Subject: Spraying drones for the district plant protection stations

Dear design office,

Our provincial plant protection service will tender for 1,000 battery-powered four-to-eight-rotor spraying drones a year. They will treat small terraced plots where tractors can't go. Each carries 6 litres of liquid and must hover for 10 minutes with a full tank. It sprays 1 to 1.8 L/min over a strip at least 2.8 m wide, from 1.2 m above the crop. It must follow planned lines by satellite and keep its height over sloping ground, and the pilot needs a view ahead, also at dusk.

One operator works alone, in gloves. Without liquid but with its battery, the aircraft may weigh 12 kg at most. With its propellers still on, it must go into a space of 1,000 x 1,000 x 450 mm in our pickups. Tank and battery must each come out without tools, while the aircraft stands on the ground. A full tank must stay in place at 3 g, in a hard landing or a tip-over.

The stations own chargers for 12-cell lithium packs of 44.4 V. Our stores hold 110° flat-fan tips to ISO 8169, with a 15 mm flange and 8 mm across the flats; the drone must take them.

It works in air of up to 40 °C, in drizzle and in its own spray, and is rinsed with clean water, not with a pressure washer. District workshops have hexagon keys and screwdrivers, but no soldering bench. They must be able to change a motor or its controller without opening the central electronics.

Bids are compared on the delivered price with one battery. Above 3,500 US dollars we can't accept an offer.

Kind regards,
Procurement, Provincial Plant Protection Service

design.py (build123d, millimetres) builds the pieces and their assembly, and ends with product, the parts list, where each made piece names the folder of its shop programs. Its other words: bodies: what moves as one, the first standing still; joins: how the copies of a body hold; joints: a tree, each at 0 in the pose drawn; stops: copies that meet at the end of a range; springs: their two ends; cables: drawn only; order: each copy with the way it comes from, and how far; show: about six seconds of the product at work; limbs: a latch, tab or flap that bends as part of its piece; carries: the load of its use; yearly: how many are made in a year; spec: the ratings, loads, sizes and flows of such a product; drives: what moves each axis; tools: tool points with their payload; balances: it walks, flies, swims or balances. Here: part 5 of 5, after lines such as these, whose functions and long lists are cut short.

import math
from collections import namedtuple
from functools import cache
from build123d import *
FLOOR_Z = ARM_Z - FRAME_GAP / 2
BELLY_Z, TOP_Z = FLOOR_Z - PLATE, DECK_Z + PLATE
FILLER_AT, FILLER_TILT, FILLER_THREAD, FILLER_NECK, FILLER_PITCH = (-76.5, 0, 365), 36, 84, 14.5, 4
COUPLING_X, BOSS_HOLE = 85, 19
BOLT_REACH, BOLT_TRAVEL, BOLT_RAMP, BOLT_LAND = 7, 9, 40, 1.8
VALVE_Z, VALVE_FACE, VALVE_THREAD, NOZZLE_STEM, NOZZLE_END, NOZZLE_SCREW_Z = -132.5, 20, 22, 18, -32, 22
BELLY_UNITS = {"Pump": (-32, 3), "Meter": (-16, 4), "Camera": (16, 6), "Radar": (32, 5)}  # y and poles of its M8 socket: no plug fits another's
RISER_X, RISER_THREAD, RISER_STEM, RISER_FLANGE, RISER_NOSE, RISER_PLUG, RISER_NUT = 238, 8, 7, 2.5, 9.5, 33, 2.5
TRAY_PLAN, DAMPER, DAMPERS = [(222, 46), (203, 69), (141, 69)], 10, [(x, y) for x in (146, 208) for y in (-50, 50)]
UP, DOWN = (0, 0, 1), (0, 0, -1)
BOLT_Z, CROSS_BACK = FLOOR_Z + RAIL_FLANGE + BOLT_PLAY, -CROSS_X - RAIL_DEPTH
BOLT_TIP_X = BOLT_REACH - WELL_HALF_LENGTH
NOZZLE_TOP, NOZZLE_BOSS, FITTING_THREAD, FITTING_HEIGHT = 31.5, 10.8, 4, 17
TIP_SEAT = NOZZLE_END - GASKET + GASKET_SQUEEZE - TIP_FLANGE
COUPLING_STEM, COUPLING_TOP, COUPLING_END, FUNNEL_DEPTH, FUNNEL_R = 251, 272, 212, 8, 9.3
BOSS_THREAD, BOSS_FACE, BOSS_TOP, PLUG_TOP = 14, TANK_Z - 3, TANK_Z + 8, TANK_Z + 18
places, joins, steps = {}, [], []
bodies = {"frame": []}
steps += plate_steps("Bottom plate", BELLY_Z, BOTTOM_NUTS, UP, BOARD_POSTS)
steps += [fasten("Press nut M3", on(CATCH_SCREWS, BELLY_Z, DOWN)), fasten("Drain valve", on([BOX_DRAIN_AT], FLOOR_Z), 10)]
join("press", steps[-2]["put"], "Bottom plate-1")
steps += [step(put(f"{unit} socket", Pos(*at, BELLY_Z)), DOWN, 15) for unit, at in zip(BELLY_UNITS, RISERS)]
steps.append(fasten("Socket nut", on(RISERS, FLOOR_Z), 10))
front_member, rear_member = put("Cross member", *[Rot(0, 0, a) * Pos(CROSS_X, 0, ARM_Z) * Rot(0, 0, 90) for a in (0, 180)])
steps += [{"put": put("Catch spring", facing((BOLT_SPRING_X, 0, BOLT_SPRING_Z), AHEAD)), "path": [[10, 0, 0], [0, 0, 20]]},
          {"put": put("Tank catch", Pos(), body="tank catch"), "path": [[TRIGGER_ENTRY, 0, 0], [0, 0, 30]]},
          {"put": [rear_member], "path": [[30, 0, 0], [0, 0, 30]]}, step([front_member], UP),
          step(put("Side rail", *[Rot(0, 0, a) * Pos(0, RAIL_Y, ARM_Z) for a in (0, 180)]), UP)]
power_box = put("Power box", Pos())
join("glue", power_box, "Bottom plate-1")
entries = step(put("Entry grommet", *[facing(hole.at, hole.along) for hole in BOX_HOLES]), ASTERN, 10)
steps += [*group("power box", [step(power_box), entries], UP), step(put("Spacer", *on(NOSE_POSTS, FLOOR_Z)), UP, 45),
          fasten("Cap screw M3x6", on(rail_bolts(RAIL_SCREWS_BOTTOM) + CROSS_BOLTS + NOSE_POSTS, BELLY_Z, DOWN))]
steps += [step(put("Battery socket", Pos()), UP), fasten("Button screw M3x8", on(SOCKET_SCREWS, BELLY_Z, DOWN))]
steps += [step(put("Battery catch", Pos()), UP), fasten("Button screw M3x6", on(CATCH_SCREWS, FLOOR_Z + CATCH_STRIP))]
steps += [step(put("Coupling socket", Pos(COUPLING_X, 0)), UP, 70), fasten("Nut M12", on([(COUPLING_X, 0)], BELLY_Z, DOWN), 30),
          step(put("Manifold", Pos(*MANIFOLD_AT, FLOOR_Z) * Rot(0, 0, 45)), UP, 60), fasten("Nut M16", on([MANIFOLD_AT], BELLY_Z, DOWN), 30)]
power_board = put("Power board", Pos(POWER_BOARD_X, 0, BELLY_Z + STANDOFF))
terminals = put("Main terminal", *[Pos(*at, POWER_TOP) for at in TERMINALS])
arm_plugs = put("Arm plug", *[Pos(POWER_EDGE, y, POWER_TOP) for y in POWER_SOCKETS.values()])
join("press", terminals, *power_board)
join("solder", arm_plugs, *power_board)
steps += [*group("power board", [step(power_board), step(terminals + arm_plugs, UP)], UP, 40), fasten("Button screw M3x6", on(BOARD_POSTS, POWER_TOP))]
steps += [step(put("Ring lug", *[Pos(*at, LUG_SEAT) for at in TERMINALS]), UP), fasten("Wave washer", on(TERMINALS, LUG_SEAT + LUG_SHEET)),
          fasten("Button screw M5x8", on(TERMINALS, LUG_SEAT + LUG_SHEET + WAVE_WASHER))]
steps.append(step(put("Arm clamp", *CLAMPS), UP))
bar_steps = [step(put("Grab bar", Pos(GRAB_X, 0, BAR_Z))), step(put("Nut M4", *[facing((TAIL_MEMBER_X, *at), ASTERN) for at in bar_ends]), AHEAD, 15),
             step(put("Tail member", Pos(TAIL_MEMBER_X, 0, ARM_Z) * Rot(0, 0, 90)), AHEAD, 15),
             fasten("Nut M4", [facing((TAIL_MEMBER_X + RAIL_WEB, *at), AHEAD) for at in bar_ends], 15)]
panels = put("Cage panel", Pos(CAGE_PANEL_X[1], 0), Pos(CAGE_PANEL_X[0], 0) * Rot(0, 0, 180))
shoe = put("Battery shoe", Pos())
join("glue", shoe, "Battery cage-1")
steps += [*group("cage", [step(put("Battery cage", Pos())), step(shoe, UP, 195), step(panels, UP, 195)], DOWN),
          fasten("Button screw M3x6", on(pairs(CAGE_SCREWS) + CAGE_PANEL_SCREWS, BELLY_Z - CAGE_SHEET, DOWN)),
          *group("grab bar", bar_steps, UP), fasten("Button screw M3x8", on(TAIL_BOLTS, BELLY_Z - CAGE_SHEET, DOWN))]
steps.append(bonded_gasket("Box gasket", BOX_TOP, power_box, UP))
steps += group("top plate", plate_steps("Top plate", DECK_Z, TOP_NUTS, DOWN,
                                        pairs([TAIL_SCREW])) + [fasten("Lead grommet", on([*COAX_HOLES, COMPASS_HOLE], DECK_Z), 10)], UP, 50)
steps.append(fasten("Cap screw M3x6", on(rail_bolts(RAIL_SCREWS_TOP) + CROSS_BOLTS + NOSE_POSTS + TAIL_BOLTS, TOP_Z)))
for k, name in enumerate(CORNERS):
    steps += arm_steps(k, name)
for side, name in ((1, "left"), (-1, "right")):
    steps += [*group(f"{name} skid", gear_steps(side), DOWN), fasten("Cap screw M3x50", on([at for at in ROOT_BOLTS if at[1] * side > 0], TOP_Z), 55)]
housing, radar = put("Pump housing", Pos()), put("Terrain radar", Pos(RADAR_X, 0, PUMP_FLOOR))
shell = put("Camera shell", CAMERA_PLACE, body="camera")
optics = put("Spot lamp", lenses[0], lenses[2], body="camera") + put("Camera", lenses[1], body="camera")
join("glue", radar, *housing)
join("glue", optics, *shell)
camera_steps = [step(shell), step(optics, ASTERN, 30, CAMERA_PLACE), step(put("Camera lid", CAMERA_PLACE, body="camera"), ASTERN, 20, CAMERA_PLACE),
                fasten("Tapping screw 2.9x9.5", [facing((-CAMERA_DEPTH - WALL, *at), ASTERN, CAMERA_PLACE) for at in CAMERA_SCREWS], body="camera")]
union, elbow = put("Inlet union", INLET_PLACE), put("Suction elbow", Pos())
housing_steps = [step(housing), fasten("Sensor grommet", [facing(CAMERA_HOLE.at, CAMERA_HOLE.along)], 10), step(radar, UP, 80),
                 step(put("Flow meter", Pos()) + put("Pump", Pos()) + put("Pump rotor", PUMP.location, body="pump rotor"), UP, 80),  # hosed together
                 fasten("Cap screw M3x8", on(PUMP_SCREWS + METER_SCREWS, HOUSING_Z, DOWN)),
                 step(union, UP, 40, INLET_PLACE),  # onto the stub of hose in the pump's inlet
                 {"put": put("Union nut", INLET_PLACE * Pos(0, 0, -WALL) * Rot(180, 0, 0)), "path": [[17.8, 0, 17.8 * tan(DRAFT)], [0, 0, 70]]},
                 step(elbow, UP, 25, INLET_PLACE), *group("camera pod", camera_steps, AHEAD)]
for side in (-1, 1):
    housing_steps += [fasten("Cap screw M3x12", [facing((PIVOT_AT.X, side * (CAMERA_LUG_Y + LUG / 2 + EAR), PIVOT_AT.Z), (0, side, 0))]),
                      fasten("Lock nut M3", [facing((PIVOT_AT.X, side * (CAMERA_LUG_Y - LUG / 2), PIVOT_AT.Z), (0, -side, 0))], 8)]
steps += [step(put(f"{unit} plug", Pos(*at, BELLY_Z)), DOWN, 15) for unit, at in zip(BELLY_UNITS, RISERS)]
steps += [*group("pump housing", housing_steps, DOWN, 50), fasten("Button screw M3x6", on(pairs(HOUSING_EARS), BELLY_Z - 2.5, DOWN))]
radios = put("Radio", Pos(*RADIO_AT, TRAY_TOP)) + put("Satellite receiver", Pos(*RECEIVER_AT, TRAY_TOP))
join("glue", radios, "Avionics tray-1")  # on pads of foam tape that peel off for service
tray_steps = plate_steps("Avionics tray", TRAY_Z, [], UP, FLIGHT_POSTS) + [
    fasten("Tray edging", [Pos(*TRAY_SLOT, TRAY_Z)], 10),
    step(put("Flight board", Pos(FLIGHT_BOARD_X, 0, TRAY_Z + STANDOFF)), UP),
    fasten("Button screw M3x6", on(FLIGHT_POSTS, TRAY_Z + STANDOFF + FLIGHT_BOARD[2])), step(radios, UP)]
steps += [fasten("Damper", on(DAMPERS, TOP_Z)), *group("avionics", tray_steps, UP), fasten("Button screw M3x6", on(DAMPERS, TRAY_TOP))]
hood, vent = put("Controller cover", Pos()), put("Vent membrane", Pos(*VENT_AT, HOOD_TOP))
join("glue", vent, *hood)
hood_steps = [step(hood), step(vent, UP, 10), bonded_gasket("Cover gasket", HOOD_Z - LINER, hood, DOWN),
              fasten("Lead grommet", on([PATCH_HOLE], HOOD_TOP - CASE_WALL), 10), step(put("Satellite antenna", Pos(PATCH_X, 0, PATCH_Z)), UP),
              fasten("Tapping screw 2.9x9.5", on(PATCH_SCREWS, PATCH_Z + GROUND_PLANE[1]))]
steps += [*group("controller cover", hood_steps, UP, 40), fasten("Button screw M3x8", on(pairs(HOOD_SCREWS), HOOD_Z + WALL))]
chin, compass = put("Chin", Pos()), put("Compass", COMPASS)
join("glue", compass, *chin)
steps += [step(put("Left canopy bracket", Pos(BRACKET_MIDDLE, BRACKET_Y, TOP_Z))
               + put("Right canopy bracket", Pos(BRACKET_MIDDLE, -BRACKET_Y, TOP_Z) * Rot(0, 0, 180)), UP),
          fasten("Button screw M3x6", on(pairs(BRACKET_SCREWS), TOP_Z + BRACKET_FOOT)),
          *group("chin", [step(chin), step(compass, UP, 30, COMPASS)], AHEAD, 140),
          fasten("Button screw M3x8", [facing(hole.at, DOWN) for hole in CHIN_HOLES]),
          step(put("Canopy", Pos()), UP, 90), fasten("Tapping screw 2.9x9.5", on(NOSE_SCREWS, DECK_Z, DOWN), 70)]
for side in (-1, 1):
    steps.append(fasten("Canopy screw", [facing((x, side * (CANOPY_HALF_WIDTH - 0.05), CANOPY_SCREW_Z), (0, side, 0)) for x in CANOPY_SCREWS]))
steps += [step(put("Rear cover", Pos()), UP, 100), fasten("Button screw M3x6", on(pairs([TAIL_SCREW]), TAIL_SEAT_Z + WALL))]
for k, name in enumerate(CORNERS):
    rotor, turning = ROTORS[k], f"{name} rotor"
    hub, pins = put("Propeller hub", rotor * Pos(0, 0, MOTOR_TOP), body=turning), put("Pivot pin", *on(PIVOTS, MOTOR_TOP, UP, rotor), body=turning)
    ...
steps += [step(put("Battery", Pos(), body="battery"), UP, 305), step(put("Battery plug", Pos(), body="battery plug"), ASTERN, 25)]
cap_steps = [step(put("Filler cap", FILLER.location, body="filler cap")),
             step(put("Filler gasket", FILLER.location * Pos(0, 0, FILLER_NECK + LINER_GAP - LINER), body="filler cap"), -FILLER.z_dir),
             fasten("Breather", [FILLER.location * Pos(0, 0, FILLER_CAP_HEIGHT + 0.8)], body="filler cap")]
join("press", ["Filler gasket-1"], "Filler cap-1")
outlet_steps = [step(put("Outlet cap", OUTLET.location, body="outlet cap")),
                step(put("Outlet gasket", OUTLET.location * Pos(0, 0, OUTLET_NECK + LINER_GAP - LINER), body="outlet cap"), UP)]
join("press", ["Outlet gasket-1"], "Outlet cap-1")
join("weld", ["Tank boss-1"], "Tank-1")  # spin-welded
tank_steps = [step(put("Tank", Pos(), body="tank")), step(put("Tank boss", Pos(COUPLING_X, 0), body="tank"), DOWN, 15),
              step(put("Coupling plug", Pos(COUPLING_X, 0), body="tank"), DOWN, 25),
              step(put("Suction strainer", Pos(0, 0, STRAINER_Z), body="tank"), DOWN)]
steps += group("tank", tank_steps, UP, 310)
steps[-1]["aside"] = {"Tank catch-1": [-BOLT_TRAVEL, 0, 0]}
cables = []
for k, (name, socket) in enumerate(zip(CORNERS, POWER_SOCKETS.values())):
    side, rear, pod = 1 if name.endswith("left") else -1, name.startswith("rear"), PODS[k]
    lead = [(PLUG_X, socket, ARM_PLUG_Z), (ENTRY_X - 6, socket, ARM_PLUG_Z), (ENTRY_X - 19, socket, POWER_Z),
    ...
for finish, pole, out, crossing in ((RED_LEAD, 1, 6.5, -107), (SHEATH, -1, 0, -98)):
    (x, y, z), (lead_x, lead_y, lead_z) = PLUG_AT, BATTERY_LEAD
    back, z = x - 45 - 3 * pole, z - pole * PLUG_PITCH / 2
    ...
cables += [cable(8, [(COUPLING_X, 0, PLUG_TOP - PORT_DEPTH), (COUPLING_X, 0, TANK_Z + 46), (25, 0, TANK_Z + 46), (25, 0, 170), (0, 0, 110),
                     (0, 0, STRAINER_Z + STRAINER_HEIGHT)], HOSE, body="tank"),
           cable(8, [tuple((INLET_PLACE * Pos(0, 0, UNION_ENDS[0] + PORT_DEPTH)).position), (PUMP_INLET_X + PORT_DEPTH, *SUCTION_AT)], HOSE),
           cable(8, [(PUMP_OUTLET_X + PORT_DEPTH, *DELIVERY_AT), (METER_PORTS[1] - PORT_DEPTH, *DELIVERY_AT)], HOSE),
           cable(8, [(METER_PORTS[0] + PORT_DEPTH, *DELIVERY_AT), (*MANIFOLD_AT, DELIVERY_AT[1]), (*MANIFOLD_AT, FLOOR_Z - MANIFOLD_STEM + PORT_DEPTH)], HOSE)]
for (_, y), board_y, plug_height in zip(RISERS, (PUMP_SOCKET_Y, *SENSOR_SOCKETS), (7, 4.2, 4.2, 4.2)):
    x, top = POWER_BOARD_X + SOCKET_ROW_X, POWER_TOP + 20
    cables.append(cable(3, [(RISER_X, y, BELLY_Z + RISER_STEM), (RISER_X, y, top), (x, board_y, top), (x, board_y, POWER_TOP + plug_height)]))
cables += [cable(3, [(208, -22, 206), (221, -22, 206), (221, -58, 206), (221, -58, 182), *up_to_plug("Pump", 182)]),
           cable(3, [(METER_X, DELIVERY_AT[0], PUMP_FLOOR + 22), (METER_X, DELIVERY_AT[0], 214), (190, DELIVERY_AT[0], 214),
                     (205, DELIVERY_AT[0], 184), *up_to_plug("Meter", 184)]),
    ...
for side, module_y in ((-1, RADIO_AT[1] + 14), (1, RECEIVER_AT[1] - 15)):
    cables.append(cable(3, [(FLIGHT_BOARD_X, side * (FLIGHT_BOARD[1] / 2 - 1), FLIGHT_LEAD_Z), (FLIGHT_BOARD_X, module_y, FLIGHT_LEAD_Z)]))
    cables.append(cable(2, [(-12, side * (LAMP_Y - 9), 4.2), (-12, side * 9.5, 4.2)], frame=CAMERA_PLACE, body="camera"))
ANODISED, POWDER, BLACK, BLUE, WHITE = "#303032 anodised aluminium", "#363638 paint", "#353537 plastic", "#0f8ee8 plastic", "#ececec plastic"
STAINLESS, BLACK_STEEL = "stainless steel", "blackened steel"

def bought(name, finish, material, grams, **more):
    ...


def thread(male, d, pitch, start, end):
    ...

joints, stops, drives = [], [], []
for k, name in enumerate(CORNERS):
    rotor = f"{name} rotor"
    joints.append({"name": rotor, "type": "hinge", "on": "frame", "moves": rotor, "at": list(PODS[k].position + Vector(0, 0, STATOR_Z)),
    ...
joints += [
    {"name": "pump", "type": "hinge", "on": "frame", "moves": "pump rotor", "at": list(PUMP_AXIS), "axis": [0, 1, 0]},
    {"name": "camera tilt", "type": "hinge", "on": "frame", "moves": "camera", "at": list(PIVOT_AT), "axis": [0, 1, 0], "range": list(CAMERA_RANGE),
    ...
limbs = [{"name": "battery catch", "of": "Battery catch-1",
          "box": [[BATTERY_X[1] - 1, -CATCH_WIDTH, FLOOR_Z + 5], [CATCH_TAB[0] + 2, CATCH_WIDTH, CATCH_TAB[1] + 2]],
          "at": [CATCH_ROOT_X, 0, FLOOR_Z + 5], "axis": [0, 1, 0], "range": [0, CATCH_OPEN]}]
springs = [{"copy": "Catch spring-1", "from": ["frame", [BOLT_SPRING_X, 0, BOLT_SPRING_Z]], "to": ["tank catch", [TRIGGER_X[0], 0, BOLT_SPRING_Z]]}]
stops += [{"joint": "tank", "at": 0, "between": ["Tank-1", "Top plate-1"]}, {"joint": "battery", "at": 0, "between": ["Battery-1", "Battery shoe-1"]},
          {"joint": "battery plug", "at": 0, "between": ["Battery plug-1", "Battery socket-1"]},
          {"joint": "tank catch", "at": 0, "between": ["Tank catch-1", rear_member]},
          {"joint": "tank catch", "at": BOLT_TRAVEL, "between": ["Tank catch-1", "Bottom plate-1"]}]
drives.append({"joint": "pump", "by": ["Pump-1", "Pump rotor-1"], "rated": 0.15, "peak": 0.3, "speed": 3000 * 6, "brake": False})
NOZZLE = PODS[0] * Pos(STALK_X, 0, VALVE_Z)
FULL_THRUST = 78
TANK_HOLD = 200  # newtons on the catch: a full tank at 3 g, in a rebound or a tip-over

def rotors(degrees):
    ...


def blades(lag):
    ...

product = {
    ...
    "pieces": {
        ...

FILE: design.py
        "Tank boss": bought("spin-weld tank fitting M14 x 1.5", WHITE, "HDPE", 3,
                            threads=[thread(False, BOSS_THREAD, 1.5, (0, 0, BOSS_FACE), (0, 0, BOSS_TOP))]),
        "Coupling socket": bought("self-closing breakaway coupling with EPDM seals, its detent lets go at 25 N", BLACK, "acetal", 12,
                                  threads=[thread(True, 12, 1, (0, 0, FLOOR_Z), (0, 0, BELLY_Z - 9))]),
        "Breather": bought("silicone duckbill breather valve for a 6 mm hole", WHITE, "silicone", 0.4),
        "Lead grommet": bought("slit EPDM sealing grommet 2 x 6 for a 2 mm plate", "black rubber", "rubber EPDM", 0.2),
        "Phase grommet": bought("slit EPDM edge grommet for a slot 23.5 x 9.4 in a 3.5 mm wall", "black rubber", "rubber EPDM", 0.7),
        "Sensor grommet": bought("slit EPDM sealing grommet 3 x 10 for a 2 mm plate", "black rubber", "rubber EPDM", 0.5),
        "Entry grommet": bought("EPDM sealing grommet 5.4 x 10 for a 1.6 mm wall, IP67 on a 6 mm lead", "black rubber", "rubber EPDM", 0.4),
        "Drain valve": bought("silicone duckbill drain valve for a 6 mm hole", WHITE, "silicone", 0.4),
        **{f"{unit} socket": bought(f"M8 panel socket with leads, {poles} poles, IP67", STAINLESS, "brass", 5,
                                    threads=[thread(True, RISER_THREAD, 0.5, (0, 0, 0), (0, 0, RISER_STEM)),
                                             thread(True, RISER_THREAD, 1, (0, 0, -RISER_FLANGE), (0, 0, -RISER_NOSE))])
           for unit, (_, poles) in BELLY_UNITS.items()},
        **{f"{unit} plug": bought(f"M8 cable plug with coupling nut, {poles} poles, IP67", BLACK, "TPU", 4,
                                  threads=[thread(False, RISER_THREAD, 1, (0, 0, -RISER_FLANGE - 1), (0, 0, -RISER_NOSE))])
           for unit, (_, poles) in BELLY_UNITS.items()},
        "Socket nut": bought("flat lock nut M8 x 0.5", STAINLESS, "brass", 0.8, threads=[thread(False, RISER_THREAD, 0.5, (0, 0, 0), (0, 0, RISER_NUT))]),
        "Tray edging": bought("EPDM edge grommet for a slot 30 x 11", "black rubber", "rubber EPDM", 0.8),
        "Tube bush": bought("EPDM cable bush for a 25 mm bore", "black rubber", "rubber EPDM", 0.7),
        "Suction strainer": bought("weighted suction strainer, 50 mesh, for 8 mm hose", STAINLESS, "stainless steel", 22),
        "Nozzle fitting": bought("round push-in fitting M5 for 6 mm hose, with its sealing washer", STAINLESS, "stainless steel", 4,
                                 threads=[thread(True, 5, 0.8, (0, 0, 0), (0, 0, -FITTING_THREAD))]),
        "Spot lamp": bought("sealed LED spot lamp 12 V 2 W", "#55595e plastic", "aluminium", 12),
        "Camera": bought("potted pilot camera 12 V 1 W, IP67", "#101014 plastic", "ABS", 10),
        "Terrain radar": bought("potted terrain radar 24 GHz 5 V 1 W, IP67", BLACK, "ABS", 25),
        "Radio": bought("radio and video link 2.4 GHz 12 V 3 W", ANODISED, "aluminium", 35),
        "Satellite receiver": bought("RTK satellite receiver 5 V 1 W with an antenna socket and a port for the compass", WHITE, "ABS", 35),
        "Satellite antenna": bought("active dual-band satellite patch antenna on a 62 mm ground plane, sealed, with coaxial lead", WHITE, "ABS", 45),
        "Compass": bought("potted three-axis compass 5 V 0.05 W", BLACK, "ABS", 5),
        "Vent membrane": bought("self-adhesive membrane vent 12 mm on a polyester carrier, IP67", WHITE, "PET", 0.1),
        "Damper": bought("silicone gel damper 8 x 10, M3 male and female, 1.3 N/mm", "#7fb2d8 rubber", "silicone", 2,
                         threads=[thread(True, 3, 0.5, (0, 0, 0), (0, 0, -4.5)), thread(False, 3, 0.5, (0, 0, DAMPER), (0, 0, DAMPER - 5))]),
    },
    "bodies": bodies,
    "joins": joins,
    "joints": joints,
    "limbs": limbs,
    "springs": springs,
    "stops": stops,
    "drives": drives,
    "tools": [{"on": "Tank-1", "at": [0, 0, 240], "payload_kg": 6}],
    "balances": True,
    # Rails. Battery 44.4 V: 59 A in loaded hover, 160 A for seconds, through the pack's own protection, the anti-spark plug and two 8 AWG leads,
    #   tied side by side, to the power board's 180 A terminals J1 and J11. The plug is keyed, so it can't be reversed; pulling it is the hard stop.
    #   The fuses are 58 V blades that break 1000 A. Pump rail 44.4 V behind 3 A. Behind 2 A: 12 V 0.5 A for camera and spot lamps, 12 V 0.5 A for the radio,
    #   5 V 0.5 A for radar and flow meter. Behind 2 A of its own: 5 V 0.5 A for flight board, satellite receiver and compass.
    #   The flight board makes its own 3.3 V; each speed controller gives 5 V 0.15 A to its lamp board.
    # Rotor motors: a 40 A speed controller in each pod, an MR60 plug and three phase leads to the stator; power and throttle come from sockets J2 to J5
    #   by a lead inside the arm (a twisted 14 AWG PTFE pair and a signal core; 15 A in hover) and the pod plug in the tube's end. Sensorless, no brake.
    # Through the sealed M8 sockets in the belly: pump (its own driver, 1.4 A and the speed signal, on three poles of 3 A, 60 V) from J6, flow meter J7,
    #   terrain radar J8, camera and spot lamps (switched by Q1) J9. All signals reach the flight board by the lead from J10.
    # Radio and satellite receiver: the flight board's side sockets; two coaxial leads run from the radio through the rear arms to the antennas.
    #   Satellite antenna: fed by the receiver through its coaxial lead. Compass: the receiver's I2C port.
    # Liquid: suction strainer, dip tube, coupling, elbow, union, pump with its bypass, flow meter, manifold, and a 6 mm hose inside each arm and stalk
    #   to the nozzle's fitting.
    "cables": cables,
    "order": steps,
    "show": [{"move": {"tank catch": BOLT_TRAVEL}, "seconds": 0.2},
             {"move": {"tank": 170, **blades(55)}, "seconds": 0.8}, {"move": {"tank": 0, "camera tilt": -20}, "seconds": 0.8},
             {"move": {"tank catch": 0}, "seconds": 0.1}, {"light": True, "seconds": 0.3},
             {"move": {**rotors(360), **blades(0), "camera tilt": 0}, "seconds": 0.9},
             {"move": {**rotors(3240), "pump": 1800}, "seconds": 3.4, "steady": True}],
    "carries": [{"on": ["Tank-1"], "newtons": 60}],
    "spec": {"grams": 11300, "size": [None, None, 406], "volts": 44.4, "watts": 2600, "run_hours": 0.17,
             "flows": [{"of": "water", "bar": 0.03, "in": list(FILLER_AT), "out": [COUPLING_X, 0, COUPLING_STEM + 1], "bore": 4},
                       {"of": "water", "bar": 3, "in": list((NOZZLE * Pos(1 - VALVE_FACE, 0)).position),
                        "out": list((NOZZLE * Pos(0, 0, TIP_SEAT - 8)).position), "bore": 0.6}],
             "loads": [*({"on": f"Motor base-{k + 1}", "newtons": FULL_THRUST, "way": list(UP)} for k in range(4)),
                       {"on": "Tank catch-1", "newtons": TANK_HOLD, "way": list(UP), "at": [BOLT_TIP_X - 2, 0, BOLT_Z]},
                       {"in": "Nozzle body-1", "bar": 5}]},
}
